**Kick-off: driverless floor scrubber for terminals**

A regional airport authority is tendering for machines that wash and dry the stone floors of its concourses with no driver aboard. Night staff are short, and passengers now walk the floors at all hours. Partner airports may order on the same contract, so plan for 300 machines a year.

The product is a scrubber-dryer robot. Staff walk it once along a route; afterwards it repeats the route alone.

**Work**
- Scrub a path at least 600 mm wide at 1 m/s or more, and leave the floor dry, also in bends.
- Take standard round floor pads in whole-inch sizes, which the authority keeps in store.
- Carry at least 50 litres of clean water.
- Scrub for 4 hours on a charge. The bays have 24 V chargers of 50 A.
- Follow joints and dips of 5 mm.
- Climb 10 % ramps with full tanks and the tools raised.

**Room and weight**
- Pass doors 1.1 m wide and fit a lift car 1.5 m long.
- Turn round in a 2.0 m corridor.
- Stand no higher than 1.3 m, so that staff see over it.
- Weigh no more than 450 kg with full tanks, for the raised floors.

**People and safety**
- Stop before it touches anyone, and before stairs. Safety functions to ISO 13849-1, PL d; the machine to IEC 60335-2-72.
- One person must be able to push a dead machine away on the level.
- Cleaners change pads and blades without tools.

**Money**
The tender is scored on price as well as on results. Aim for a production cost under 18,000 euros, and spend no more than 150,000 euros on tooling.

Processes and suppliers are open. I want a layout with its reasons, and an honest list of what it doesn't meet.

# The design

**What the terminal asks of the machine**

I allow 280 kg empty and 1,200 N of water in both tanks, so 402 kg all up. A 10 % ramp with 2 % rolling resistance takes 3,944 N × 0.1194 = 471 N. The other hard cases are wet floors, people close by, and a stalled lift motor.

**1. Scrub 700 mm without one huge disc**

One 28 inch pad would take 711 mm of length where two small pads take 436 mm, and would stretch the machine past the 1.5 m lift car. Two 14 inch (356 mm) pads do the work. Side by side they would leave an unscrubbed strip, so the left one runs 80 mm ahead. Their centres are 360 mm apart, which leaves 4 mm between the pads, while their tracks overlap by 5 mm. The path is 2 × (175.5 + 178) = 707 mm.

**2. Turn on the spot**

A steered and driven front wheel needs a steering motor, and puts all 47 N m on one wheel. Two driven wheels at the rear steer by their difference in speed, and one castor follows in front. The furthest corner lies 850 mm from the axle's middle, so the machine turns in a 1.70 m circle.

- Each wheel needs 471 N × 0.1 m / 2 = 23.5 N m. Its 400 W motor with a 28:1 gearbox gives 32 N m rated and 80 N m peak, and 1.12 m/s.
- Motor, brake and encoder lie in line with the axle. The two units leave 32 mm between them.
- The axle runs in two 6205 bearings, 20 mm apart, with the wheel's middle 28.5 mm outside the outer one. At 1,500 N a wheel that bearing carries 1,500 × 48.5 / 20 = 3,640 N. With a rating of 14 kN and no side load it lasts (14 / 3.64)³ = 57 million turns, or 8,900 h at 107 rpm. Side loads in bends shorten that, and have still to be added.
- The castor is rated at 200 kg, about half of the all-up mass.

**3. Keep the battery light, and over the driven wheels**

Four hours at an estimated mean draw of 57 A need 228 Ah. A lead battery of 6.1 kWh at 35 Wh/kg weighs 175 kg and would bring the machine to 527 kg. A lithium iron phosphate pack of 240 Ah weighs 50 kg. It lies over the axle and slides out to the right. The recovery tank stands above it and the clean tank ahead, both in one steel tray.

**4. Let the pads lie on the floor by themselves**

Two equal arms, 200 mm long, keep the deck level through 80 mm of lift. It rolls 2.4° each way on a pin along the machine. The actuator's pin runs in a 20 mm slot, so the deck rests by its own weight and floats. Springs or force control would cost more and need setting.

- The deck weighs an estimated 35 kg: 343 N to lift, against 1,500 N from the actuator.
- Each pad carries 172 N. At a friction of 0.6 and a mean radius of 124 mm it takes 12.8 N m; the brush motor is rated at 16 N m.
- Magnets hold the pad drivers and three pins turn them, so they come off by hand.

**5. Dry the floor in a bend**

A blade fixed 425 mm behind the axle would slide 16° askew in a 1.5 m bend, and drive the water toward one tip. Ours swings ±35° on a pin ahead of it, and a spring centres it. The rear blade spans 862 mm, 77 mm beyond the pads at each side. The beam is stainless, as it is always wet and scraped. Two star knobs hold it in slots that are open to the rear, so that it breaks away when it catches. Even with all 12 kg taken at the blade, 464 mm behind the arm's pivot, raising it needs 12 × 9.81 × 464 / 221 = 247 N of the actuator's 1,500 N.

**6. Hold water against vacuum**

The clean tank is 335 × 484 × 431 mm inside; less its cut corner and ribs, that is about 60 litres. The vacuum motor can reach 17 kPa, which puts 3.8 kN on the recovery tank's 500 × 447 mm end wall. Flat polyethylene would cave in, so the 8 mm walls have three ribs, 20 mm deep, all round. Whether these bear it for hours without creeping has to be worked out and tested. Clamps press on the lowest ribs, and no screw enters a tank.

**7. A body without injection tools**

Injection tools for a shell one metre long would use up the tooling money by themselves. Rotational moulding suits 300 a year: shell, console, lid, pod and tanks in HDPE. The frame is S235 sheet and tube, welded and powder coated; stainless throughout would cost more, so it is kept for pieces that stay wet or get scraped, such as the squeegee.

**8. Stop for people and stairs**

A safety laser scanner in the nose stops the robot before contact, and a pressure-sensitive edge backs it up. Two range finders look 30° down and see the floor 79 + 460 / tan 30° = 876 mm ahead of the castor's contact. From 1.12 m/s, with 0.1 s delay, a friction of 0.4 and half the weight on the braked wheels, it stops in 0.11 + 0.32 = 0.43 m. But the wheels run on the pads' wet film: at a friction of 0.2 it takes 0.11 + 0.64 = 0.75 m, more than the 625 mm that the range finders would see at 40° down; whether wet stone reflects enough at 30° is to be tested. The safety relay first takes the torque off the drives, then opens two contactors in series. A key-locked handle releases both brakes, and its switch keeps the drives off.

**9. Keep wires dry and moving hoses free**

- The aluminium electronics box hangs on rubber buffers behind the console. Cables enter from below; the antenna stands on its roof, outside the metal.
- The harness runs under the battery. Rubber edging lines the cut edges it can touch.
- The console's thin leads end in one plug. With that and the charge plug pulled, the console comes off and uncovers the box.
- The deck's water tube rolls in a loop as the deck lifts. Two legs of nearly equal length feed a 1.5 mm orifice over each pad.

**Making**

- Frame, trays, arms, brackets: S235, laser and press brake, or sawn; coated.
- Squeegee beam, walls and bands: stainless sheet, laser-cut; the curved strips are rolled.
- Bearing housings, wheel and brush hubs: aluminium, turned. Axles: stainless, turned.
- Shell, console, lid, pod, tanks: HDPE, rotationally moulded and routed or drilled.
- Fenders and bumper cover: ABS, vacuum-formed. Doors: routed sheet.
- Blades and skirts: cut rubber sheet. Tyres: moulded and bonded.
- Bought: drives, actuators, battery, pump, vacuum motor, sensors, castors, hinges, fittings.

**Assembly**

1. Weld and coat the frame; fit castor, switchgear, pump and vacuum motor.
2. Pin on the squeegee arm with its actuator.
3. Bolt the finished drive units under the pan; pin on the finished deck.
4. Bolt on the tank tray; fit the electronics box, the tanks and the hoses.
5. Bolt on the bumper; lower the shell with lid and pod; add the fenders.
6. Slide in the battery, close the box, fit console, drain hose, rails and doors.
7. Clamp on the squeegee and snap in the pad drivers.

**Check against the brief**

- Path 600 mm: met, 707 mm. Speed 1 m/s: met, 1.12 m/s.
- Repeating a taught route: not shown. Scanner, camera and encoders are in the model; the software has to be written and tested.
- Dry floor, also in bends: to be tested.
- Standard pads: met, 14 inch.
- Clean water 50 litres: met, about 60.
- Four hours: not shown. 240 / 57 = 4.2 h, but at a pad friction of 0.6 the brushes take 2 × 23 × 12.8 / 16 = 37 A and the vacuum motor 25 A, and these alone leave 240 / 62 = 3.9 h. The battery must grow or the pads press less, unless the draw proves lower; it is to be tested. 24 V, 50 A charging takes about 5 h; a 50 A fuse would have no margin for that. At 80 % load it is a 63 A one (50 / 0.8 = 62.5 A), with leads of 10 mm² and a plug and socket for 80 A; how warm they all get in a full charge is to be tested. The authority must tell us whether its chargers suit lithium and have the pilot that closes our charge relay.
- Dips of 5 mm: both tools float by 10 mm or more in their slots; dips narrower than the pads or the blade are to be tested.
- Ramp of 10 %: torque met, 23.5 of 32 N m; grip on a wet ramp to be tested. With half the weight on the driven wheels it needs a friction of 471 / 1,972 = 0.24, more than the 0.2 of a wet film. Their true share has to be worked out; if it is too small, weight must move back or the tyres change.
- Door 1.1 m: met, 914 mm over the tip rollers. Lift 1.5 m: met, 1.26 m, or 1.36 m with the squeegee fully swung.
- Corridor 2.0 m: met, 1.70 m. Height 1.3 m: met, 1.15 m.
- Mass 450 kg: 402 kg by estimate; to be weighed.
- PL d: missed at steps, at the sides and to the rear; the rest of it, IEC 60335-2-72, stopping distances: to be tested. Of the sensors only the safety laser scanner is bought with a PL d rating; those for steps are not. No safety sensor looks to the rear or along the sides, where the squeegee sweeps out in a turn on the spot. A further safety laser scanner at each rear corner must watch that sweep, with the drain hose moved out of its sight, and each step sensor needs a twin that the safety relay compares with it; their PL has to be worked out, and whether the relay has inputs for them all. The model below has none of the changes I still call for, and these two hold up its release.
- Pushing a dead machine: missed with the tools down, to be tested with them up. Rolling takes 3,944 N × 0.02 = 79 N, but if it dies at work the pads stay down and add 343 N × 0.6 = 206 N, besides the drag of blades and gearboxes. Over 285 N is too much for one person, so the deck's actuator needs a hand crank; how to reach it has to be worked out. The squeegee comes off by hand at its star knobs.
- Pads and blades without tools: met. The pad drivers come off by hand, and the rear blade hangs on pegs and a latch. Socket screws in the front blade would need a key, so four thumb screws hold it; their heads are 8 mm high and clear the support wheels by about 7 mm.
- Cost and tooling: not costed; pieces and moulds must be quoted before release. Rotational moulding, folded and coated mild steel, and bought drives are meant to keep cost and tooling low.

Still open: the recovery tank holds only about 40 litres, so staff must drain it before the clean water is gone. It must grow, unless the authority agrees to that halt; I have yet to ask.

Trade-offs I accept: pad pressure can't be adjusted. The tip rollers keep the pads about 100 mm from a wall.

design.py (build123d, millimetres) builds the pieces and their assembly, and ends with product, the parts list, where each made piece names the folder of its shop programs. Its other words: bodies: what moves as one, the first standing still; joins: how the copies of a body hold; joints: a tree, each at 0 in the pose drawn; stops: copies that meet at the end of a range; loops: pins that close a linkage; couples: gears, screws, belts and cables; rolls: how it runs on the floor; springs: their two ends; cables: drawn only; order: each copy with the way it comes from, and how far; show: about six seconds of the product at work; along: threaded on before the wire is fixed; carries: the load of its use; yearly: how many are made in a year; spec: the ratings, loads, sizes and flows of such a product; drives: what moves each axis; unit: two parts of one bought reducer or screw. Part 1 of 6:

FILE: design.py
import functools
import math

from build123d import *

# Autonomous scrubber-dryer. x forward, y left, z up; the origin is on the floor under the middle of the axle.

SIDES = (-1, 1)  # right, left
UP, DOWN, AHEAD, BACK, LEFT, RIGHT = (0, 0, 1), (0, 0, -1), (1, 0, 0), (-1, 0, 0), (0, 1, 0), (0, -1, 0)
CLEAR = {3: 3.4, 4: 4.5, 5: 5.5, 6: 6.6, 8: 9, 10: 11}  # clearance holes, ISO 273 medium
INSERT_D, INSERT_HEAD, INSERT_SPREAD, INSERT_TAIL = 9, 12, 19, 8  # M6 blind rivet nuts, whose legs spread behind the polyethylene walls
SUNK_HEAD = 2.24 * 6  # ISO 10642, M6
EDGE_BREAK = 0.3  # brushed on to the rims of long sheet pieces that a hand meets; the small ones are tumbled

# ---- Shell
SHELL_HALF, SHELL_WALL, SHELL_ROUND = 300, 8, 24
SHELL_REAR, SHELL_FRONT, SHELL_FOOT, SHELL_TOP = -285, 720, 135, 1034
FRONT_SLOPE, REAR_SLOPE = ((SHELL_FRONT, 828), (499, SHELL_TOP)), ((-207, SHELL_TOP), (SHELL_REAR, 860))
SHELL_SIDE = [(-255, SHELL_FOOT), (655, SHELL_FOOT), (SHELL_FRONT, 225), *FRONT_SLOPE, *REAR_SLOPE, (SHELL_REAR, 205)]
CORNER_BEVEL = (22, 45)
SHELL_BEVELS = [None, (45, 55), (70, 55), (92, 55), (44, 45), CORNER_BEVEL, CORNER_BEVEL, CORNER_BEVEL]  # edge by edge: into the side, across the width
FIELD = [(-228, 335, 12), (568, 335, 12), (568, 783, 20), (373, 959, 20), (-161, 959, 20), (-228, 790, 20)]  # floor of the sunk side field
FIELD_SINK, FIELD_RAMP = 10, 18
FIELD_Y = SHELL_HALF - FIELD_SINK
ARCHES = [[(-138, 100, 10), (545 + more, 100, 10), (455 + more, 235, 30), (200, 235, 12), (175, 205, 12), (-120, 205, 20)] for more in (0, 40)]  # the left one is longer
CAP_NOTCH = [(-315, 872, 10), (-240, 872, 10), (-198, 966, 10), (-273, 966, 10)]  # the drain hose's cap parks here
CAP_NOTCH_Y = 246
MOUTH_X, MOUTH_HALF, MOUTH_TOP = (-247, 652), 270, 180  # open underside
HATCH_X, HATCH_HALF, FILLER_HATCH_X, FILLER_HATCH_HALF = (-17, 238), 198, (322, 436), 70  # under the lid, each sealed down to its tank
SEAL_VENT = 20  # the filler seal's bead is cut away over this width, so that the clean tank breathes under the shut lid
CHIN_HALF, CHIN_Z, CHIN_X = 205, (100, 200), -228  # way for hoses and squeegee
PASSAGE_HALF, PASSAGE_Z = 182, (240, 856)  # behind the console; the electronics box and its cover come out through it
SONARS = [(y, z) for y in (-170, 170) for z in (420, 720)]
VENTS, VENT_SIZE = [(y, z) for y in (-72, 72) for z in range(700, 801, 20)], (128, 10)  # the warm air leaves through the front wall
RELEASE_AT = (-215, 240)  # key-locked handle of the brake release, in the left skirt

# ---- Side covers
DOOR_X, DOOR_Z, DOOR_T, DOOR_CHAMFER = (-226, 566), (337, 783), 8, 6
DOOR_HOLES = [(x, z) for z in (750, 357) for x in (-207, 546)]
FASCIA_T, FASCIA_TOP = 2, [(DOOR_X[1], 651), (277, 651), (DOOR_X[0], 722)]  # an arc through three points
PANEL, PANEL_T = [(-226, 789, 6), (558, 789, 4), (372, 957, 18), (-160, 957, 18)], 3
PANEL_HOLES = [(-200, 807), (503, 807), (352, 938), (-148, 938)]
REBATE = 38  # the shell's land behind each cover
FENDER_RIM, FENDER_DEPTH = [(-124, 88), (124, 88), (186, 264), (-186, 264)], 28
FENDER_BEVELS = [None, (9, 14), (20, 20), (9, 14)]
FORMED_WALL, TRIM_GAP = 3, 0.5  # formed covers stand on their spacers, and their trimmed rims stay clear
FENDER_HOLES = [(s * 90, 224) for s in SIDES]
FENDER_RELIEF, RELIEF_ROUND, RELIEF_DEPTH = [(-106, 76), (133, 76), (175, 195), (145, 195), (113, 104), (-106, 104)], 9, 8  # its inner rim is cut back beside the wheel and the lifted deck
FENDER_PANEL, PANEL_SINK, PANEL_RAMP = [(-84, 135, 8), (84, 135, 8), (108, 203, 8), (-108, 203, 8)], 4, 10  # floor of its sunk panel
RUB_X, RUB_Z, RUB_HOLES = (192, 560), 252, (230, 400, 525)
RUB_SECTION = [(0, -16), (7, -16), (9, -12), (9, 6), (2, 16), (0, 16)]  # outward, up

# ---- Lid
LID_X, LID_Z, LID_HALF, LID_WALL, LID_ROUND = (-200, 452), (1039, 1073), 250, 4, 10
LID_SIDE = [(LID_X[0], LID_Z[0]), (LID_X[1], LID_Z[0]), (LID_X[1], 1055), (420, LID_Z[1]), (-192, LID_Z[1]), (LID_X[0], 1062)]
LID_BEVELS = [None, None, None, (20, 50), None, None]
HINGE_X, HINGE_Y, HINGE_Z, HINGE_REACH, LID_OPEN = (-40, 290), 257, 1040, 40, 80
PULL_X, PULL_Y, PULL_W, PULL_T, PULL_RISE, PULL_REACH = 422, -172, 80, 4, 22, 34  # finger tab at the lid's front edge

# ---- Console
CONSOLE_HALF, CONSOLE_WALL, CONSOLE_EDGE = 228, 5, 18
CONSOLE_REAR, CONSOLE_FOOT, CONSOLE_TOP = -350, 205, 1046
FACE_LOW, FACE_HIGH = (-374, 818), (-268, CONSOLE_TOP)
CONSOLE_NOSE = (SHELL_REAR + (REAR_SLOPE[0][0] - SHELL_REAR) * (CONSOLE_TOP - REAR_SLOPE[1][1]) / (SHELL_TOP - REAR_SLOPE[1][1]), CONSOLE_TOP)  # it lies on the shell's rear slope
CONSOLE_SIDE = [(CONSOLE_REAR, CONSOLE_FOOT, 20), (SHELL_REAR, CONSOLE_FOOT, 20), (*REAR_SLOPE[1], 20), (*CONSOLE_NOSE, 20), (*FACE_HIGH, 20), (*FACE_LOW, 24), (CONSOLE_REAR, 776, 30)]
CONSOLE_HOLES, SLOPE_HOLE, ACCESS_D = [(s * 196, z) for s in SIDES for z in (400, 560)], (75, 187), 22  # its screws are reached from outside, behind the band and the face plate
FACE_MIDDLE, FACE_SIZE, FACE_WINDOW, FACE_T = 127, (400, 180), (336, 152), 2
FACE_HOLES = [(x, y) for x in (-189, 189) for y in (-70, 70)]
SCREEN_AT, SCREEN_CUT = -48, (232, 144)
STOP_AT, KEY_AT, START_AT = (138, 45), (148, -8), (152, -54)
PANEL_HOLE = 22.3  # IEC 60947-5-1 mounting hole
BAR_D, BAR_WALL, BAR_BEND, BAR_LIFT = 28, 2, 45, 10
BAR_HALF, BAR_RISE = (280, 255), 105  # half widths of the lower and upper run; each lies BAR_RISE from the middle
BAR_HOLES = [(x, y) for x in (-150, 150) for y in (-BAR_RISE, BAR_RISE)]
BAR_SLEEVE, BAR_STRIP = (12, 2.5), (330, (-13.5, 6.5), 6)  # sleeves through the tube; tapped strips behind the console's wall
BAND_HALF, BAND_Z, BAND_DIP, BAND_NOTCH = 208, (335, 640), 568, (56, 380)
BAND_HOLES = [(s * 190, z) for s in SIDES for z in (353, 600)]
BEACON_AT, LAMP_Y, LAMP_Z, SOCKET_Z, LOCK_AT = (-244.5, 176), 128, 268, 322, (-180, 303)
SOCKET_BORE, SOCKET_PITCH = 45, 78
SOCKET_BACK, CHARGE_PLUG_AXIS, CHARGE_PLUG_L = -40, -66, 45  # the charge leads end in an angled plug on the socket's back

# ---- Sensor pod
POD_HALF, POD_WALL, POD_ROUND, POD_X, POD_TOP = 70, 5, 16, (545, 722), (1037, 1022)
POD_HOLES = [(u, v) for u in (-55, 55) for v in (-36, 36)]
SCANNER_X, SCANNER_D, SCANNER_H, PEDESTAL_H, PEDESTAL_PCD = 634, 103, 72, 44, 76
CAMERA_Z, CAMERA_PITCH = 935, 84

# ---- Frame
PAN_TOP, PAN_T, PAN_X, PAN_HALF, PAN_WIDE_X = 290, 6, (-235, 635), 250, (-110, 440)
PAN_UNDER, PAN_FLANGE = PAN_TOP - PAN_T, 280  # 12 clear of the shell's wall
SEATS, SEAT_SIZE = [(-80, ARCHES[0][5][1]), (410, ARCHES[0][2][1])], (40, SHELL_HALF - PAN_FLANGE + PAN_T, 6)  # the shell stands on them with the routed edges of its arches
RAIL, RAIL_WALL, RAIL_Y, RAIL_X = 40, 3, 85, (-225, 625)
CHEEK_Y, CHEEK_T = RAIL_Y - RAIL / 2, 5  # pedestal and lugs lie against the rails' inner faces
BULKHEAD_T, BULKHEAD_HALF, BULKHEAD_LIP, BULKHEADS = 4, 250, 36, (-129, 193, 620)  # their front faces
WINDOW_AT, WINDOW_SIZE = [(s * 132, 414) for s in SIDES], (180, 228, 12)  # in each bulkhead: y, z; width, height, corner radius
WELL_X, WELL_SIZE, HOSE_BAY_Y = -184, (76, 92, 8), 182  # the squeegee's actuator and the wheels' cables pass the pan here, and the suction hose beside it
EDGING_LIP, EDGING_T, EDGING_L = 4, 1.5, 70  # push-on edging lines every cut edge that a cable or hose can touch
BRACE_T, BRACE_DEPTH, BRACE_TOP = 5, 35, 535  # diagonals that hold the tanks fore and aft
TRAY_TOP, TRAY_T, TRAY_SIDE, TRAY_BOLT = 555, 3, 45, (22, 241)
TRAY_X, TRAY_HALF, TRAY_HOLE_Z = (PAN_X[0], 646), 265, 580  # the tanks have 12 to spare at each side
DAM_X, DAM_SIZE = (-62, 642), (4, 2 * (TRAY_HALF - 2 * TRAY_T), 40)  # they stop the tanks, and keep spills from the electrics
TAB_W, TAB_PLAY = 20, 0.2  # tabs that locate lugs for welding
CASTOR_X, CASTOR_H, CASTOR_D, CASTOR_TRAIL, CASTOR_HOLES = 594, 155, 125, 38, (80, 80)
HANGER_X, HANGER_SIZE, HANGER_HOLES, BUMPER_WAY = 606, (76, 55), (48, 35), (595, 190)
PIN_D, PIN_HOLE, PIN_PLAY = 10, 10.2, 0.4
CLEVIS_T, CLEVIS_GAP, CLEVIS_W, CLEVIS_PIN, CLEVIS_EYE = 4, 26, 25, 32, 13
SLOT_PIN, SLOT_L = 38, 20  # deck and squeegee hang in slots, so that they lie on the floor by their own weight and follow it
ACTUATOR_TOP, DECK_SHUT, LIFT_SHUT = 425, 210, 257  # shut between the eyes: each actuator meets its end switch just as its tool is up

# ---- Traction
WHEEL_R, WHEEL_Y, RIM_R = 100, (248, 298), 86
BRACKET_T, BRACKET_Y, BRACKET_FOOT, BRACKET_HALF = 8, 222, 115, 75
BRACKET_BOLTS = [(x, y) for x in (-58, 58) for y in (137, 185)]
DRIVE_PAD = (100, 12)  # tapped flat bar under the pan
BRACKET_TOP = PAN_UNDER - DRIVE_PAD[1]
DRIVE_PCD, DRIVE_SPIGOT, SPIGOT_RELIEF, DRIVE_RATIO = 88, 66, 0.7, 28  # the spigot is shorter than the bracket is thick, so that the bolts clamp it
# Along the axle, outward from the bracket's outer face
BEARING_Z, BEARING_W, BEARING_BORE, BEARING_OD = (-5, 15), 15, 25, 52  # 6205
HOUSING_END, HOUSING_FLANGE, SEAL_Z = 41, 10, 33
HUB_Z, HUB_BORE, INPUT_END, INPUT_D, END_WASHER_T = (42, 74), 30, -48, 20, 4
LEVER_R, LEVER_ANGLE = 68, 50  # one Bowden cable draws the release levers of both brakes together

# ---- Brush deck
PAD_D, PAD_H, PAD_HOLE = 356, 19, 85  # 14 inch floor pads
PAD_GAP, PAD_STAGGER = 4, 80  # the left pad runs ahead, so that the two clear each other and their tracks overlap by 5
BRUSH_X, BRUSH_Y = 290, math.sqrt((PAD_D + PAD_GAP) ** 2 - PAD_STAGGER**2) / 2
BRUSH_AT = [(BRUSH_X, -BRUSH_Y), (BRUSH_X + PAD_STAGGER, BRUSH_Y)]
DECK_Z, DECK_T, DECK_R, DECK_LIFT = 84, 6, 181, 80
DECK_WAIST, DECK_RELIEF = (198, 458), 80  # ahead of its waist the plate leaves that half width to the castor
DECK_TOP = DECK_Z + DECK_T
SKIRT_SWEEP, SKIRT_TURN, SKIRT_SCREWS, SKIRT_SCREW_Z = 240, 10, (-112, -70, -25, 25, 70, 112), 73  # each skirt is turned a little to the rear
RING, SKIRT, SKIRT_BAND = (DECK_R - 5, 5, 58, DECK_Z), (DECK_R, 3, 24, DECK_Z), (DECK_R + 3, 1.5, 64, 82)  # inner radius, thickness, from z, to z
MOTOR_PCD, MOTOR_PILOT, BRUSH_SHAFT, BRUSH_HUB_Z, MAGNET_R = 100, 60, 19, (30, 40, 54, 80), 40
MAGNET_SEAT, DRIVE_PIN_HOLE = (20.1, 5), 7.98
GUTTER_R, NOZZLE_ANGLES, NOZZLE_TURNS, ORIFICE = 75, (135, 75), (135, 180), 1.5  # a metering nozzle stands over each pad driver's gutter, so that both get the same dose
GUTTER_LIP = 6  # it overhangs the gutter's outer wall, where the spinning water stands over the holes
ARM_L, ARM_T, ARM_HALF, ARM_EYE, ARM_X, ARM_Z = 200, 6, 58.5, 14, 492, (180, 232)
ARM_TOP = ARM_EYE + 2.25 * ARM_T
ARM_DROP = math.degrees(math.asin(DECK_LIFT / 2 / ARM_L))
YOKE_X, YOKE_Z, YOKE_HALF = ARM_X - ARM_L * math.cos(math.radians(ARM_DROP)), [z - DECK_LIFT / 2 for z in ARM_Z], 51
YOKE_FLOOR, YOKE_LIP, ROLL = DECK_TOP + 1.5, 30, 2.4  # the deck rolls on a pin along x until it meets the yoke
DECK_CLEVIS = (BULKHEADS[1] + CLEVIS_PIN, YOKE_FLOOR + CHEEK_T)
ROLL_X, ROLL_TUBE, ROLL_LUG_W = 315, (20, 118), 32
ROLL_Z = DECK_CLEVIS[1] + ROLL_TUBE[0] / 2

# ---- Bumper
NOSE, SHOULDER = (802, 166), (611, 372)
WING_X, FLAP_X = (515, 515 + PAD_STAGGER), (500, 500 + PAD_STAGGER)  # the left wing ends sooner, as its brush runs ahead
WING_TIP, WING_LAP = SHOULDER[1] + (SHOULDER[0] - WING_X[1]) * (SHOULDER[1] - NOSE[1]) / (NOSE[0] - SHOULDER[0]), 60
WING_PLANS = ([(WING_X[0], -SHOULDER[1]), (SHOULDER[0], -SHOULDER[1]), (NOSE[0], -NOSE[1]), (NOSE[0], WING_LAP), (WING_X[0], WING_LAP)], [(WING_X[1], -WING_LAP), (NOSE[0], -WING_LAP), NOSE, (WING_X[1], WING_TIP)])
WING_BEVELS = ([(62, 40), (45, 40), (14, 40), (14, 40), (14, 40)], [(14, 40), (14, 40), (45, 40), (14, 40)])  # edge by edge: inward, down
EDGE_PLAN = [(WING_X[0] + 16, -379, 0), (645, -379, 18), (832, -178, 18), (832, 178, 18), (645, 379, 18), (WING_X[1] + 16, 379, 0)]  # the safety edge is 30 deep ahead
EDGE_Z, BUMPER_Z, BUMPER_T, COVER_H = (2, 24), 41, 6, 83
CASTOR_BAY, COVER_BAY = (697, 112), (705, 168)  # front and half width of the cut-outs round the castor
COVER_POSTS = [(560, -275), *((x, s * y) for s in SIDES for x, y in ((632, 248), (742, 125)))]
FLAP_Y, FLAP_Z, FLAP_T, FLAP_BAR = (175, SHOULDER[1]), (10, 80), 4, (6, 22)
FLAP_HOLES = (-75, 0, 75)
LOW_SCANNER_X, LOW_SCANNER_Z, JACKS = 746, 79, [(-20, -28), (-20, 28), (28, 0)]  # the safety scanner stands sunk in the nose, and is levelled by the nuts of three studs
JACK_HOLE = 20  # in the plate, for the lower nuts and their spanner
GUARD_X, GUARD_TOP, GUARD_HALF, GUARD_T = (700, 792), 192, 48, 5  # its steel bracket bends over it as a hood
GUARD_FOOT, GUARD_HOLES = ((714, 797), 70), [(x, s * 58) for s in SIDES for x in (726, 780)]
CLIFF_AT = [(620, -305), (765, -100), (765, 100), (620, 305)]  # sensors that look down through the plate, for turns and creeping
STEP_Y, STEP_DIP, STEP_KNEE_Z, STEP_SEAT, STEP_WINDOW = 205, 30, 440, 25, 30
STEP_BRACKET_W, STEP_BRACKET_LEGS, STEP_BRACKET_T = 80, (45, 41), 3

# ---- Squeegee; its own sizes count from the floor under the swing pin
LIFT_PIVOT, LIFT_WEB_X, LIFT_WEB_Z, LIFT_CLEVIS_X, LIFT_STROKE = (40, 205), (-220, -60), 90, -187, 34
SWING_X, SWING, SWING_POSE, SWING_PIN, SWING_SCREW_R, SWING_SCREWS = -130, 35, -8, 20, 29, (0, 100, -100)
SWING_STOP_R, SWING_STOP_D = 52, 16
SWING_BEARING_Z = (85.2, 104, 134)  # thrust face, top of the flange, top
SWING_HEAD, ROCK_Z, ROCK, ROCK_LUG_W = 40, 66, 2, 64  # the carrier rocks on a cross pin through the swing pin's head, until its hole meets that head
SPRING_AT, SPRING_Z, SPRING_D, SPRING_WIRE, ANCHOR_D = (-80, -208), 110, 25, 3.5, 10  # the centring spring's anchors on the arm and on the carrier
REAR_ARC, FRONT_ARC = (350, 640, 84), (520, 760, 66)  # centre's x, radius of the face that bears the blade, sweep
BEAM_Z, BEAM_T, BEAM_WALL, BLADE_T, STRIP_T = (18, 48), 4, 5, 4, 1.5
BEAM_TOP, BLADE_TOP, STRIP_Z = BEAM_Z[1] + BEAM_T, 47, (14, 46)
REAR_SCREWS, FRONT_SCREWS, BLADE_SCREW_Z = (-39, -13, 13, 39), (-30, -10, 10, 30), 32  # degrees along the arcs
LATCH_ANGLE, NOTCH_PITCH = 25, 8
PEG_D, PEG_HEAD, KEYHOLE, KEYHOLE_SHIFT = 6, 9, (17, 10), 12  # the rear bands hook on pegs by keyholes, and only the latch holds them
SPIGOT_X, SPIGOT_D, SPIGOT_WALL = -265, 38, 1.5
SPIGOT_H, SPIGOT_L, SPIGOT_BEND, SPIGOT_TURN = 62, 68, 38, 37  # an elbow, so that the hose clears the console when lifted
POST_AT, CARRIER_Z, CARRIER_T, SUPPORT_AT = (-259, 90), 80, 5, (-160, 130)
ROLLER_AT, ROLLER_D, ROLLER_Z, STUD_D, ROLLER_SPACER = (-134, 405), 104, (60, 80), 12, 18  # each roller's screw stands up on a spacer

# ---- Tanks and plumbing
TANK_HALF, TANK_WALL, TANK_ROUND, TANK_TOP = 250, 8, 24, 1002
RECOVERY_X, RECOVERY_MOUTH = (-55, 276), ((14, 207), (-170, 170))
SUMP_X, FLOOR_RISE, BEARER = 170, 12, 10  # the recovery tank's floor falls toward its drain, and a square bar carries its high end
FLOOR_RIBS, FLOOR_RIB_R, FLOOR_RIB_DEPTH = (-130, 0, 130), 60, 16
CLEAN_X, FILLER_X, FILLER_D = (284, 635), 379, 80
TANK_RIBS, RIB_DEPTH, RIB_FLOOR, RIB_RAMP, RIB_ROUND = (642, 726, 810), 20, 22, 26, 12  # sunk ribs all round bear the water and the vacuum
CLAMP_X, CLAMP_W, CLAMP_PITCH, CLAMP_BITE = (110, 460), 120, 80, 14  # clamps press on the lowest rib, so that no screw goes through a tank
TANK_COVER_T, TANK_COVER_LAP, GASKET_W, GASKET_T, GASKET_SQUEEZE = 8, 22, 12, 6, 2  # the cover lies on the tank itself, as the vacuum presses it
COVER_GRIP = (120, 20)
UNION_AT, DRAIN_HOLE, DUMP_HOLE, DUMP_END = (-205, 222), (221, -232), (545, 222), (548, 85, 150)  # where the suction hose passes the tray, and the drain hoses the pan
INLET_AT, FULL_SWITCH_AT = (136, 945), (-20, 878)  # y, z in the recovery tank's rear wall
OUTLET_AT, EMPTY_SWITCH_AT, STANDPIPE_AT, DRAIN_AT = (545, 135), (520, 20), (223, -155), (226, -206)  # x, y in the floors
STANDPIPE_Z, STANDPIPE_NECK, DRAIN_NECK = (TRAY_TOP + 12, 940), 46, 32
DUCT_D, DUCT_WALL, DUCT_BORE, GROMMET_D, DRAIN_GROMMET_D, CABLE_HOLE = 40, 2, 38, 48, 44, 26  # the hoses' cuffs stretch over the pipes
FITTING_D, FITTING_HOLE, SQUEEZE = 28, 36, 1.4  # pipes and fittings squeeze their grommets by 15 per cent
BASKET_X, BASKET_Y, BASKET_H, BASKET_LIP, BASKET_SEAT, BAIL_D = (16, 205), (46, 166), 100, 9, 2, 6  # it hangs loose by two lips, in a seat round the mouth
VACUUM_X, VACUUM_Z, VACUUM_PCD, VACUUM_FEET = 375, 420, 110, [(398, -113), (398, -197), (490, -155)]
EXHAUST_AT, EXHAUST_HOLE = (VACUUM_X + 45, STANDPIPE_AT[1]), 50  # the damp air leaves under the pan
BUFFER_H = 20
PUMP_Y, PUMP_FOOT, WATER_Z = 40, 60, 335
WATER_HOSE, DRAIN_HOSE_D, CLAMP_BAND = (16, 11), 32, (9, 0.7)  # outside and bore; a worm-drive clamp stands behind the barb of each tail
TUBE_D, TUBE_BORE, TUBE_BEND, TUBE_GRIP = 8, 6, 28, 14  # polyurethane tube in push-in fittings
SPOUT_H, SPOUT_L, TEE_EAR = 16, 24, 16  # height and length of a fitting's sockets
TEE_AT, LOOP_X, LEG_X = (220, 130), 115, 188  # the tee on the deck lies under the pan's elbow; the tube between them rolls in a loop to the rear as the deck lifts
HOSE_OFF, CAP_WAY = 24, (0.52, 0.09, 0.85)  # the drain hose stands off the shell in its clip, and leans into the notch

# ---- Electrics
BATTERY_X, BATTERY_SIZE, BATTERY_Z, BATTERY_TRAY_T, BATTERY_TRAY_HALF = 18, (272, 460, 190), 347, 3, 266  # it slides out through the right door, and the harness runs under it
STRAP_T, STRAP_W, STRAP_LIP, STRAP_FOOT, STRAP_HOLE = 3, 100, 25, 29, (30, 248)
GEAR_X = -185
SWITCHGEAR = {name: ([(GEAR_X, y) for y in ys], (56, width, height)) for name, ys, width, height in (
    ("Isolator", [-222], 56, 80), ("Charge fuse", [-179], 20, 24), ("Logic fuse", [-155], 20, 24), ("Main fuse", [-127], 28, 36), ("Contactor", [-80, 80], 46, 70),
    ("Precharge unit", [117], 24, 40), ("Charge relay", [151], 40, 50))}  # places, size
EAR_PITCH, ISOLATOR_KNOB = 74, 36  # the knob reaches down through the pan, behind the right wheel
INERTIAL_AT, INERTIAL_SIZE = (250, 215), (50, 34, 20)  # on the pan itself
BOX_X, BOX_Z, BOX_SIZE, BOX_T, ROOF_LAP = -150, 568, (344, 280, 90), 2, 6
BOX_FEET = [(u, v) for u in (-156, 156) for v in (-127, 120)]  # the box hangs by the corners of its back on four buffers
STAND_HALF, STAND_TOP, STAND_T, STAND_WINDOW = 176, 845, 3, ((-130, 130), (610, 800))  # they sit on a channel that is welded to the tray and its dam
BOX_BAY = (BULKHEADS[0] - BULKHEAD_LIP, 185)  # the tray is cut away under the box, as all cables enter from below
GLAND_Y, GLAND_DEPTH, GLAND_THREAD = (-130, -100, -70, -40, 40, 70, 100, 130), 34, 20  # a gland grips each power cable
BOX_WAY_AT, BOX_WAY_SIZE = (90, 68), (100, 24, 8)  # two lined windows take the thin leads
INTAKES, INTAKE_SIZE = range(-110, -49, 15), (46, 6)  # cooling slots in both sides
MODULES = {"Traction drive": ((95, -71), (140, 90, 40)), "Brush drive": ((-95, -71), (140, 90, 40)), "Computer": ((90, 38), (150, 100, 55)),
           "Converter": ((100, 117), (90, 34, 30)), "Safety relay": ((-20, 117), (130, 34, 56)), "Lift fuse": ((0, -53), (24, 54, 24))}  # place on the box's back, size
MODULE_FOOT, CLINCH_HOLE = 4, 5.4  # each is screwed from the cover's side into clinch nuts
BOARD_AT, BOARD_SIZE, BOARD_HOLES, BOARD_LIFT = (-85, 38), (160, 100, 1.6), (150, 90), 8
BOX_POSTS, LOOM_AT = [(u, v) for u in (-95, 95) for v in (-19, 94)], (18, 58)
FAN_AT, FAN_SIZE, FAN_PITCH, FAN_BORE = (0, 55), (92, 25), 82.5, 88
ANTENNA_AT, ANTENNA_SIZE, ANTENNA_STUD = (153, 46), (46, 15), (12, 10)  # the computer's antenna stands outside the metal, on the box's roof under the polyethylene shell
COAX_AT, COAX_PLUG, COAX_D = [(u, -39) for u in (59, 70)], (8, 10), 3  # its two leads end in SMA plugs on the computer's lid
BOARD_PLUGS = {name: (u, v) for v, row in (
    (-41, {"supply": -63, "key switch": -44, "converter": -30, "deck actuator": -9, "squeegee actuator": 17, "pump": 38, "valve": 50, "empty switch": 62}),
    (-18, {"lift supply": 66}), (8, {"fan": 68}),
    (42, {"relay": -60, "bus": -43, "drives": -27, "sonars": -11, "start button": 8, "full switch": 20, "beacon": 36, "left lamp": 48, "right lamp": 60})) for name, u in row.items()}
TRUNK_Z, RISER_X, LOOM_X = 315, -146, BOX_X - 82  # the harness runs under the battery, rises behind it, and fans out under the box's cover


# ---- Helpers for sketches and places
def at(x=0, y=0, z=0, up=UP, ahead=None):
    """A place whose z axis points along up."""
    return Location(Plane((x, y, z), x_dir=ahead or (AHEAD if up[0] == 0 else (0, 1, 0)), z_dir=up))


def spot(place):
    return list(place.position)


def way(place):
    return list(Plane(place).z_dir)


def polar(radius, angle):
    return radius * math.cos(math.radians(angle)), radius * math.sin(math.radians(angle))


def ring_of(radius, count, start=0):
    return [Pos(*polar(radius, start + 360 * k / count)) for k in range(count)]


def span(middle, length):
    return middle - length / 2, middle + length / 2


def outline(points, radius=0):
    """A polygon of (x, y) or (x, y, corner radius)."""
    with BuildSketch(mode=Mode.PRIVATE) as sketch:
        corners = [p[:2] for p in points]
        turning = sum(a[0] * b[1] - a[1] * b[0] for a, b in zip(corners, corners[1:] + corners[:1]))
        Polygon(*(corners if turning > 0 else corners[::-1]), align=None)
        for p in points:
            if r := p[2] if len(p) > 2 else radius:
                fillet(sketch.vertices().sort_by_distance((p[0], p[1], 0))[0], r)
    return sketch.sketch


def oblong(xs, ys, radius=0):
    """The corners of a rectangle from two spans."""
    return [(xs[0], ys[0], radius), (xs[1], ys[0], radius), (xs[1], ys[1], radius), (xs[0], ys[1], radius)]


def mirrored(half):
    """A whole outline from its half on one side of the x axis."""
    return half + [(p[0], -p[1], *p[2:]) for p in half[::-1]]


def inset(points, by, radius=None):
    """An anticlockwise polygon with every edge moved inward; its corners stay concentric unless a radius is given."""
    moved = []
    for before, p, after in zip(points[-1:] + points[:-1], points, points[1:] + points[:1]):
        a, b = (Vector(*p[:2]) - Vector(*before[:2])).normalized(), (Vector(*after[:2]) - Vector(*p[:2])).normalized()
        q = Vector(*p[:2]) + Vector(-a.Y - b.Y, a.X + b.X) * (by / (1 + a.dot(b)))
        r = p[2] if len(p) > 2 else 0
        moved.append((q.X, q.Y, radius if radius is not None else r and max(r - math.copysign(1, a.cross(b).Z) * by, 1)))
    return moved


def bent(points, thickness):
    """The section of a folded sheet, with the metal to the left of the points. The inside radius is one thickness, and a quarter more from 6 mm."""
    radius = thickness * (1.25 if thickness >= 6 else 1)
    ways = [(Vector(*b) - Vector(*a)).normalized() for a, b in zip(points, points[1:])]
    right, left = [], []
    for p, a, b in zip(points, ways[:1] + ways, ways + ways[-1:]):
        turn, q = round(1.4 * a.cross(b).Z), Vector(*p) + Vector(-a.Y - b.Y, a.X + b.X) * (thickness / (1 + a.dot(b)))  # 1.4, so that a bend of 30 degrees counts
        right.append((*p, turn and radius + thickness * (turn > 0)))
        left.append((q.X, q.Y, turn and radius + thickness * (turn < 0)))
    return outline(right + left[::-1])


def channel(half, low, high, thickness):
    """The section of a U that is open upward, by its outside sizes."""
    return bent([(-half, high), (-half, low), (half, low), (half, high)], thickness)


def side_plane(y):
    """The plane of x and z at y."""
    return Plane.XZ.offset(-y)


def block(xs, ys, zs, radius=0, mode=Mode.ADD):
    extrude(Plane.XY.offset(zs[0]) * outline(oblong(xs, ys, radius)), zs[1] - zs[0], mode=mode)


def rod(d, low, high, places=(Pos(),), mode=Mode.ADD):
    """A cylinder along the z axis of each place."""
    with Locations(*(place * Pos(0, 0, (low + high) / 2) for place in places)):
        Cylinder(d / 2, high - low, mode=mode)


def holes(places, d, depth):
    """Holes that enter at each place, against its z axis."""
    rod(d, -depth, 0.5, places, Mode.SUBTRACT)


def drilled(drilling, wall):
    """Holes through a wall from (places, diameter), and the diameter of a 90 degree countersink if there is one."""
    for places, d, *heads in drilling:
        holes(places, d, wall + 2)
        for head in heads:
            with Locations(*places):
                Cone(d / 2, head / 2, (head - d) / 2, align=(Align.CENTER, Align.CENTER, Align.MAX), mode=Mode.SUBTRACT)


def cross_holes(points, d, half):
    """Holes along y through the whole width, at (x, z)."""
    holes([at(x, half, z, (0, 1, 0)) for x, z in points], d, 2 * half + 1)


def turned(profile, mode=Mode.ADD):
    """Revolves (r, z) points about z."""
    revolve(Plane.XZ * outline(profile), Axis.Z, mode=mode)


def groove(low_d, high_d, z, width):
    turned(oblong((low_d / 2, high_d / 2), (z, z + width)), Mode.SUBTRACT)


def curved_strip(radius, thickness, low, high, angles):
    """A strip rolled about z, between two angles."""
    revolve(Rot(0, 0, angles[0]) * (Plane.XZ * outline(oblong((radius, radius + thickness), (low, high)))), Axis.Z, angles[1] - angles[0])


def break_rim(sheet, thickness, size, mouths=()):
    """Chamfers the cut rim on both faces of a flat, folded or rolled sheet, and the mouths of holes that stay open; a size of 0 leaves it as cut."""
    if size:
        faces = [face for face in sheet.faces() if all(abs(edge.length - thickness) > 0.05 for edge in face.outer_wire().edges().filter_by(GeomType.LINE))]
        edges = [edge for face in faces for edge in face.outer_wire().edges()]
        chamfer([edge for edge in edges if edges.count(edge) == 1] + list(mouths), size)


def radial(radius, angles, z, outward=1):
    return [Rot(0, 0, angle) * at(radius, 0, z, (outward, 0, 0)) for angle in angles]


def bevelled(side, half, bevels, radius, wall, draft=0):
    """A convex body from its outline in x and z and its half width, with bevels along its edges and all edges round; with wall, the room inside it."""
    with BuildPart(mode=Mode.PRIVATE) as core:
        extrude(Plane.XZ * outline(inset(side, radius)), half - radius, both=True)
        for a, b, bevel in zip(side, side[1:] + side[:1], bevels):
            along = Vector(b[0] - a[0], 0, b[1] - a[1]).normalized()
            out = Vector(along.Z, 0, -along.X)
            for into, across in [bevel] * bool(bevel) + [(half * math.tan(math.radians(draft)), half)] * bool(draft):
                for s in SIDES:
                    normal = (out * across + Vector(0, s * into, 0)).normalized()
                    split(bisect_by=Plane(Vector(a[0], s * (half - across), a[1]) - normal * radius, z_dir=normal), keep=Keep.BOTTOM)
        offset(amount=radius - wall, kind=Kind.ARC)
    return core.part


def on_slope(low, high, distance):
    """The place that far from low toward high on a face across the robot: x runs along the slope, z points up out of it."""
    along = (Vector(high[0], 0, high[1]) - Vector(low[0], 0, low[1])).normalized()
    normal = Vector(-along.Z, 0, along.X) * math.copysign(1, along.X)
    return Location(Plane(Vector(low[0], 0, low[1]) + along * distance, x_dir=along, z_dir=normal))


def slope_z(x):
    (x0, z0), (x1, z1) = FRONT_SLOPE
    return z0 + (z1 - z0) * (x - x0) / (x1 - x0)


def outside(points, y):
    """Places at (x, z) on both sides of the robot, looking outward."""
    return [at(x, s * y, z, (0, s, 0)) for s in SIDES for x, z in points]


def lifted(places, by):
    return [place * Pos(0, 0, by) for place in places]


def flipped(places, by=0):
    """The same places seen from behind, moved along their axes."""
    return [place * Pos(0, 0, by) * Rot(180, 0, 0) for place in places]


# ---- Places on the body
CONSOLE_ORIGIN = on_slope(FACE_LOW, FACE_HIGH, FACE_MIDDLE)
FACE = CONSOLE_ORIGIN * Rot(0, 0, -90)  # x to the operator's right, y up the slope
POD_SEAT = on_slope(*FRONT_SLOPE, 140)
POD_SIDE = [(POD_X[0], slope_z(POD_X[0])), (690, slope_z(690)), (POD_X[1], 892), (POD_X[1], POD_TOP[1]), (POD_X[0], POD_TOP[0])]
SCANNER_SEAT = on_slope((POD_X[0], POD_TOP[0]), (POD_X[1], POD_TOP[1]), SCANNER_X - POD_X[0])
HOSE_CLIP = at(SHELL_REAR + CORNER_BEVEL[0] / 2, CORNER_BEVEL[1] / 2 - SHELL_HALF, 815, (-CORNER_BEVEL[1], -CORNER_BEVEL[0], 0), UP)
HINGES = [at(x, HINGE_Y, HINGE_Z) for x in HINGE_X]
DOOR_INSERTS, PANEL_INSERTS = outside(DOOR_HOLES, FIELD_Y), outside(PANEL_HOLES, FIELD_Y)
FENDER_SEATS, RUB_INSERTS = outside(FENDER_HOLES, SHELL_HALF), outside([(x, RUB_Z) for x in RUB_HOLES], SHELL_HALF)
STAY_SEATS = outside([(x, TRAY_HOLE_Z) for x, _ in DOOR_HOLES[:2]], FIELD_Y)  # behind the doors the shell is screwed to the tank tray
RELEASE_SEAT = outside([RELEASE_AT], SHELL_HALF)[1]
CONSOLE_SEATS = [at(SHELL_REAR, y, z, BACK) for y, z in CONSOLE_HOLES] + [on_slope(*REAR_SLOPE[::-1], SLOPE_HOLE[0]) * Pos(0, s * SLOPE_HOLE[1]) for s in SIDES]
ACCESS_HOLES = [at(CONSOLE_REAR, y, z, BACK) for y, z in CONSOLE_HOLES] + [FACE * Pos(*tuple((FACE.inverse() * seat).position)[:2]) for seat in CONSOLE_SEATS[-2:]]
POD_INSERTS = flipped([POD_SEAT * Pos(u, v) for u, v in POD_HOLES])
HINGE_SEATS = [at(x + u, HINGE_Y - HINGE_REACH, SHELL_TOP) for x in HINGE_X for u in (-45, -17)]
LID_INSERTS = [at(x + u, HINGE_Y - HINGE_REACH, LID_Z[0], DOWN) for x in HINGE_X for u in (17, 45)]
PULL_INSERTS = [at(PULL_X, PULL_Y + s * PULL_W / 4, LID_Z[0], DOWN) for s in SIDES]
SONAR_SEATS = [at(SHELL_FRONT, y, z, AHEAD) for y, z in SONARS]
STEP_AIM = (math.cos(math.radians(STEP_DIP)), 0, -math.sin(math.radians(STEP_DIP)))
STEP_KNEE = at(BULKHEADS[2], 0, STEP_KNEE_Z, STEP_AIM)  # on the back of a bracket's flange, with y up along it
STEP_SEATS = [Pos(0, s * STEP_Y) * STEP_KNEE * Pos(0, STEP_SEAT, STEP_BRACKET_T) for s in SIDES]
STEP_WINDOWS = [at(SHELL_FRONT, y, z - (SHELL_FRONT - SHELL_WALL / 2 - x) * math.tan(math.radians(STEP_DIP)), AHEAD) for x, y, z in map(spot, STEP_SEATS)]
FACE_INSERTS, BAR_SEATS = [FACE * Pos(*p) for p in FACE_HOLES], [FACE * Pos(*p) for p in BAR_HOLES]
BAND_INSERTS = [at(CONSOLE_REAR, y, z, BACK) for y, z in BAND_HOLES]
SOCKET_SEAT = at(CONSOLE_REAR, 0, SOCKET_Z, BACK)
SOCKET_INSERTS = [SOCKET_SEAT * Pos(s * SOCKET_PITCH / 2, 0) for s in SIDES]
LAMP_SEATS = [at(CONSOLE_REAR, s * LAMP_Y, LAMP_Z, BACK) for s in SIDES]
LOCK_SEAT, BEACON_SEAT = at(CONSOLE_REAR, *LOCK_AT, BACK), at(*BEACON_AT, CONSOLE_TOP)
PEDESTAL_INSERTS = [SCANNER_SEAT * p for p in ring_of(PEDESTAL_PCD / 2, 3)]
CAMERA_SEAT = at(POD_X[1], 0, CAMERA_Z, AHEAD)
CAMERA_INSERTS = [CAMERA_SEAT * Pos(s * CAMERA_PITCH / 2, 0) for s in SIDES]

# Drilled holes of the mouldings: (places, diameter, countersink)
SHELL_DRILLING = [(DOOR_INSERTS + PANEL_INSERTS + RUB_INSERTS + CONSOLE_SEATS + [HOSE_CLIP], INSERT_D, INSERT_HEAD), (STAY_SEATS, CLEAR[6], SUNK_HEAD), (HINGE_SEATS + flipped(POD_INSERTS), CLEAR[6]),
                  (FENDER_SEATS, 13), ([POD_SEAT], 25), (SONAR_SEATS, 18.5), (STEP_WINDOWS, STEP_WINDOW), ([RELEASE_SEAT], 16.5)]
CONSOLE_DRILLING = [(FACE_INSERTS + BAND_INSERTS + SOCKET_INSERTS, INSERT_D, INSERT_HEAD), (BAR_SEATS + flipped(CONSOLE_SEATS), CLEAR[6]), (ACCESS_HOLES, ACCESS_D), (LAMP_SEATS, 22.5),
                    ([LOCK_SEAT, BEACON_SEAT], 16.5), ([SOCKET_SEAT], SOCKET_BORE)]
POD_DRILLING = [(POD_INSERTS + PEDESTAL_INSERTS + CAMERA_INSERTS, INSERT_D, INSERT_HEAD), (flipped([POD_SEAT]) + [SCANNER_SEAT], 25), ([CAMERA_SEAT], 16)]
LID_DRILLING = [(LID_INSERTS + PULL_INSERTS, INSERT_D, INSERT_HEAD)]

# Routed openings
SIDE_WINDOWS = [oblong((DOOR_X[0] + REBATE + 8, DOOR_X[1] - REBATE - 8), (BATTERY_Z - 2, DOOR_Z[1] - REBATE - 8), 30), inset(PANEL, REBATE, 14)]
MOUTH = oblong(MOUTH_X, span(0, 2 * MOUTH_HALF), 12)
HATCHES = [oblong(HATCH_X, span(0, 2 * HATCH_HALF), 30), oblong(FILLER_HATCH_X, span(0, 2 * FILLER_HATCH_HALF), 30)]
CHIN, PASSAGE = oblong(span(0, 2 * CHIN_HALF), CHIN_Z, 20), oblong(span(0, 2 * PASSAGE_HALF), PASSAGE_Z, 12)
FACE_OPENING = oblong(span(0, FACE_WINDOW[0]), span(0, FACE_WINDOW[1]), 10)  # through both walls
CONSOLE_PASSAGE = oblong(span(0, 300), (-614, -110), 8)  # seen square to the face
COVER_CUT = mirrored([(480, COVER_BAY[1], 25), (*COVER_BAY, 25), (COVER_BAY[0], GUARD_HALF + 4, 10), (GUARD_X[1] + 3, GUARD_HALF + 4, 10)])  # round castor and scanner


# ---- Body. Each ..._form is the outside of a moulding, and with wall the room inside it.
@functools.cache
def shell_form(wall=0):
    ramp = math.atan2(FIELD_SINK, FIELD_RAMP)
    with BuildPart() as form:
        add(bevelled(SHELL_SIDE, SHELL_HALF, SHELL_BEVELS, SHELL_ROUND, wall))
        for s in SIDES:
            with BuildPart(mode=Mode.SUBTRACT) as field:
                loft([side_plane(s * (FIELD_Y - wall + k * FIELD_SINK)) * outline(inset(FIELD, -wall * math.tan(ramp / 2) - k * FIELD_RAMP)) for k in (0, 1.5)], ruled=True)
                fillet(field.edges().group_by(Axis.Y)[0 if s > 0 else -1], 7 + wall)
    return form.part


@functools.cache
def make_shell():
    with BuildPart() as shell:
        add(shell_form())
        add(shell_form(SHELL_WALL), mode=Mode.SUBTRACT)
        for opening in SIDE_WINDOWS:
            extrude(Plane.XZ * outline(opening), SHELL_HALF + 1, both=True, mode=Mode.SUBTRACT)
        for s, arch in zip(SIDES, ARCHES):
            extrude(Plane.XZ * outline(arch), SHELL_HALF + 1, dir=(0, s, 0), mode=Mode.SUBTRACT)
        extrude(side_plane(-CAP_NOTCH_Y) * outline(CAP_NOTCH), 60, mode=Mode.SUBTRACT)
        extrude(outline(MOUTH), MOUTH_TOP, mode=Mode.SUBTRACT)
        for opening in HATCHES:
            extrude(Plane.XY.offset(SHELL_TOP - 2 * SHELL_WALL) * outline(opening), 20, mode=Mode.SUBTRACT)
        with BuildSketch(Plane.YZ.offset(SHELL_FRONT)), Locations(*VENTS):
            SlotOverall(*VENT_SIZE)
        extrude(amount=-SHELL_WALL, mode=Mode.SUBTRACT)
        for opening in (CHIN, PASSAGE):
            extrude(Plane.YZ.offset(CHIN_X) * outline(opening), -70, mode=Mode.SUBTRACT)
        drilled(SHELL_DRILLING, SHELL_WALL)
    return shell.part


@functools.cache
def console_form(wall=0):
    with BuildPart() as form:
        extrude(Plane.XZ * outline(inset(CONSOLE_SIDE, wall)), CONSOLE_HALF - wall, both=True)
        fillet([edge for face in form.faces().filter_by(Axis.Y) for edge in face.edges()], CONSOLE_EDGE - wall)
    return form.part


@functools.cache
def make_console():
    """Its origin lies in the middle of the sloping face."""
    local = CONSOLE_ORIGIN.inverse()
    with BuildPart() as console:
        add(local * console_form())
        add(local * console_form(CONSOLE_WALL), mode=Mode.SUBTRACT)
        extrude(local * FACE * outline(FACE_OPENING), -100, mode=Mode.SUBTRACT)
        with BuildPart(mode=Mode.SUBTRACT):
            extrude(local * FACE * outline(CONSOLE_PASSAGE), -400)
            split(bisect_by=Plane(local * Plane.YZ.offset(SHELL_REAR - CONSOLE_WALL - 2).location))
        drilled([([local * place for place in places], *sizes) for places, *sizes in CONSOLE_DRILLING], CONSOLE_WALL)
    return console.part


@functools.cache
def lid_form(wall=0):
    return bevelled(LID_SIDE, LID_HALF, LID_BEVELS, LID_ROUND, wall)


@functools.cache
def make_lid():
    with BuildPart() as lid:
        add(lid_form())
        add(lid_form(LID_WALL), mode=Mode.SUBTRACT)
        drilled(LID_DRILLING, LID_WALL)
    return lid.part


@functools.cache
def make_lid_pull():
    low, riser = LID_Z[0] - PULL_T, LID_X[1] + 2 + PULL_T
    with BuildPart() as pull:
        extrude(side_plane(PULL_Y) * bent([(PULL_X - 14, low), (riser, low), (riser, low + PULL_RISE), (riser + PULL_REACH, low + PULL_RISE)], PULL_T), PULL_W / 2, both=True)
        extrude(outline(oblong((PULL_X - 14, riser + PULL_REACH), span(PULL_Y, PULL_W), 8)), LID_Z[1], mode=Mode.INTERSECT)
        drilled([(lifted(PULL_INSERTS, PULL_T), CLEAR[6], SUNK_HEAD)], PULL_T)
    return pull.part


@functools.cache
def pod_form(wall=0):
    return bevelled(POD_SIDE, POD_HALF, [None] * len(POD_SIDE), POD_ROUND, wall)

@functools.cache
def make_sensor_pod():
    with BuildPart() as pod:
        add(pod_form())
        add(pod_form(POD_WALL), mode=Mode.SUBTRACT)
        drilled(POD_DRILLING, POD_WALL)
    return pod.part


PEDESTAL_PROFILE = [(29, 1), (30, 0), (49.5, 0), (50, 0.5), (50, PEDESTAL_H - 0.5), (49.5, PEDESTAL_H), (30, PEDESTAL_H), (29, PEDESTAL_H - 1)]
PEDESTAL_SEAT, PEDESTAL_LOCKS = 8, radial(50, (60, 300), PEDESTAL_H - 9)
PEDESTAL_BOLTS = lifted(ring_of(PEDESTAL_PCD / 2, 3), PEDESTAL_H)


@functools.cache
def make_scanner_pedestal():
    with BuildPart() as pedestal:
        turned(PEDESTAL_PROFILE)
        holes(PEDESTAL_BOLTS, CLEAR[6], PEDESTAL_H + 1)
        holes(PEDESTAL_BOLTS, 11, PEDESTAL_SEAT)
        holes(PEDESTAL_LOCKS, 6, 23)
    return pedestal.part


@functools.cache
def make_side_door(side):
    """Built on its inner face, y = 0, and looking toward that side."""
    top = DOOR_Z[1]
    with BuildPart() as door:
        extrude(Plane.XZ * outline(oblong(DOOR_X, DOOR_Z, 10)), DOOR_T, dir=(0, side, 0))
        wedge = [(side * DOOR_T, top - DOOR_CHAMFER), (side * DOOR_T, top), (side * (DOOR_T - DOOR_CHAMFER), top)]
        extrude(Plane.YZ * outline(wedge), DOOR_X[1], both=True, mode=Mode.SUBTRACT)
        cross_holes(DOOR_HOLES, CLEAR[6], DOOR_T)
    return door.part


@functools.cache
def make_side_fascia():
    with BuildPart() as fascia:
        with BuildSketch(Plane.XZ) as sketch:
            with BuildLine():
                Polyline(FASCIA_TOP[2], (DOOR_X[0], DOOR_Z[0]), (DOOR_X[1], DOOR_Z[0]), FASCIA_TOP[0])
                ThreePointArc(*FASCIA_TOP)
            make_face()
            fillet(sketch.vertices().group_by(Axis.Y)[0], 10)
        extrude(amount=FASCIA_T / 2, both=True)
        cross_holes(DOOR_HOLES[2:], 13.5, FASCIA_T)
    return fascia.part


@functools.cache
def make_upper_panel():
    with BuildPart() as panel:
        extrude(Plane.XZ * outline(PANEL), PANEL_T / 2, both=True)
        cross_holes(PANEL_HOLES, CLEAR[6], PANEL_T)
    return panel.part


def dished(rim, height, bevels, radius, wall, below):
    """A vacuum-formed cover, built on its rim, z = 0; below carries the sides on past the rim."""
    with BuildPart() as form:
        add(bevelled(rim, height + radius, bevels, radius, wall, draft=4).rotate(Axis.X, -90).translate((0, 0, -radius)))
        split(bisect_by=Plane.XY.offset(-below))
    return form.part


@functools.cache
def fender_form(wall=0, below=0):
    spread = wall * math.tan(math.atan2(PANEL_SINK, PANEL_RAMP) / 2)
    with BuildPart() as form:
        add(dished(FENDER_RIM, FENDER_DEPTH, FENDER_BEVELS, 10, wall, below))
        with BuildPart(mode=Mode.SUBTRACT) as panel:
            loft([Plane.XY.offset(FENDER_DEPTH - wall + (k - 1) * PANEL_SINK) * outline(inset(FENDER_PANEL, -spread - k * PANEL_RAMP)) for k in (0, 1.5)], ruled=True)
            fillet(panel.edges().group_by(Axis.Z)[0], 4 + wall)
    return form.part


FENDER_BOLTS = [Pos(x, z, FENDER_DEPTH) for x, z in FENDER_HOLES]


@functools.cache
def make_fender():
    with BuildPart() as fender:
        add(fender_form())
        add(fender_form(FORMED_WALL, 1), mode=Mode.SUBTRACT)
        split(bisect_by=Plane.XY.offset(TRIM_GAP))
        extrude(outline(FENDER_RELIEF, RELIEF_ROUND), RELIEF_DEPTH, mode=Mode.SUBTRACT)
        holes(FENDER_BOLTS, CLEAR[6], FORMED_WALL + 1)
    return fender.part


@functools.cache
def make_rub_rail(side):
    with BuildPart() as rail:
        extrude(Plane.YZ.offset(RUB_X[0]) * outline([(side * y, z) for y, z in RUB_SECTION]), RUB_X[1] - RUB_X[0])
        cross_holes([(x, 0) for x in RUB_HOLES], CLEAR[6], 12)
    return rail.part


@functools.cache
def make_rear_band():
    with BuildPart() as band:
        with BuildSketch(Plane.YZ):
            with BuildLine():
                Polyline((-BAND_HALF, BAND_Z[1]), (-BAND_HALF, BAND_Z[0]), (BAND_HALF, BAND_Z[0]), (BAND_HALF, BAND_Z[1]))
                ThreePointArc((BAND_HALF, BAND_Z[1]), (0, BAND_DIP), (-BAND_HALF, BAND_Z[1]))
            make_face()
            add(outline(oblong(span(0, 2 * BAND_NOTCH[0]), (300, BAND_NOTCH[1]), 6)), mode=Mode.SUBTRACT)
            with Locations(*BAND_HOLES):
                Circle(CLEAR[6] / 2, mode=Mode.SUBTRACT)
        extrude(amount=FASCIA_T, dir=BACK)
    return band.part


@functools.cache
def make_face_plate():
    with BuildPart() as plate:
        with BuildSketch():
            RectangleRounded(*FACE_SIZE, 10)
            with Locations((SCREEN_AT, 0)):
                RectangleRounded(*SCREEN_CUT, 3, mode=Mode.SUBTRACT)
            with Locations(STOP_AT, KEY_AT, START_AT):
                Circle(PANEL_HOLE / 2, mode=Mode.SUBTRACT)
            with Locations(*FACE_HOLES):
                Circle(CLEAR[6] / 2, mode=Mode.SUBTRACT)
        extrude(amount=FACE_T)
    return plate.part


BAR_PATH = [(0.5, BAR_RISE), (BAR_HALF[1], BAR_RISE), (BAR_HALF[0], -BAR_RISE), (-BAR_HALF[0], -BAR_RISE), (-BAR_HALF[1], BAR_RISE), (-0.5, BAR_RISE)]


def tube_along(points, bend, d, bore):
    with BuildLine(mode=Mode.PRIVATE) as path:
        FilletPolyline(*points, radius=bend)
    with BuildSketch(Plane(Vector(points[0]), z_dir=Vector(points[1]) - Vector(points[0])), mode=Mode.PRIVATE) as section:
        Circle(d / 2)
        Circle(bore / 2, mode=Mode.SUBTRACT)
    sweep(section.sketch, path.wire())


@functools.cache
def make_handlebar():
    with BuildPart() as bar:
        tube_along(BAR_PATH, BAR_BEND, BAR_D, BAR_D - 2 * BAR_WALL)  # a butt weld fills the gap between its ends
        holes([Pos(x, y, BAR_D / 2) for x, y in BAR_HOLES], BAR_SLEEVE[0] + 0.1, BAR_D + 1)
    return bar.part


BAR_STRIP_HOLES = [Pos(x, 0) for x, y in BAR_HOLES if y > 0]


@functools.cache
def make_bar_strip():
    """Built on the face that lies against the console's wall."""
    length, edges, thickness = BAR_STRIP
    with BuildPart() as strip:
        block(span(0, length), edges, (-thickness, 0))
        holes(BAR_STRIP_HOLES, 6, thickness)
    return strip.part


@functools.cache
def cover_form(wall=0, below=0):
    """The two wings meet in the middle; the right one's longer back ends in the castor's bay."""
    right, left = (dished(plan, COVER_H, bevels, 12, wall, below) for plan, bevels in zip(WING_PLANS, WING_BEVELS))
    with BuildPart() as form:
        add(right)
        block((WING_X[1] + WING_LAP, NOSE[0]), (0, WING_LAP), (-2, COVER_H + 1), mode=Mode.SUBTRACT)
        add(left.split(side_plane(0), Keep.BOTTOM))
    return form.part


COVER_DRILLING = [(lifted([Pos(*p) for p in COVER_POSTS], COVER_H), CLEAR[6])]


@functools.cache
def make_bumper_cover():
    with BuildPart() as cover:
        add(cover_form())
        add(cover_form(FORMED_WALL, 1), mode=Mode.SUBTRACT)
        split(bisect_by=Plane.XY.offset(TRIM_GAP))
        extrude(outline(COVER_CUT), COVER_H + 1, mode=Mode.SUBTRACT)
        drilled(COVER_DRILLING, FORMED_WALL)
    return cover.part


@functools.cache
def make_flap(thickness, low):
    """The debris flap and its clamp bar, built on their front face, x = 0."""
    with BuildPart() as flap:
        extrude(Plane.YZ * outline(oblong(span(0, FLAP_Y[1] - FLAP_Y[0]), (low, FLAP_Z[1]), 4)), -thickness)
        holes([at(0, y, FLAP_Z[1] - FLAP_BAR[1] / 2, AHEAD) for y in FLAP_HOLES], CLEAR[6], thickness + 1)
    return flap.part


# ---- Frame: one weldment
DRIVE_BOLTS = [at(x, s * y, BRACKET_TOP - BRACKET_T, DOWN) for s in SIDES for x, y in BRACKET_BOLTS]
STRAP_BOLTS = [at(BATTERY_X + u * STRAP_HOLE[0], s * STRAP_HOLE[1], BATTERY_Z) for s in SIDES for u in SIDES]
GEAR_BOLTS = [at(x + s * EAR_PITCH / 2, y, PAN_TOP) for places, _ in SWITCHGEAR.values() for x, y in places for s in SIDES]
INERTIAL_BOLTS = [at(INERTIAL_AT[0] + s * EAR_PITCH / 2, INERTIAL_AT[1], PAN_TOP) for s in SIDES]
CABLE_WAYS = [*((BUMPER_WAY[0], s * BUMPER_WAY[1]) for s in SIDES), DUMP_HOLE]
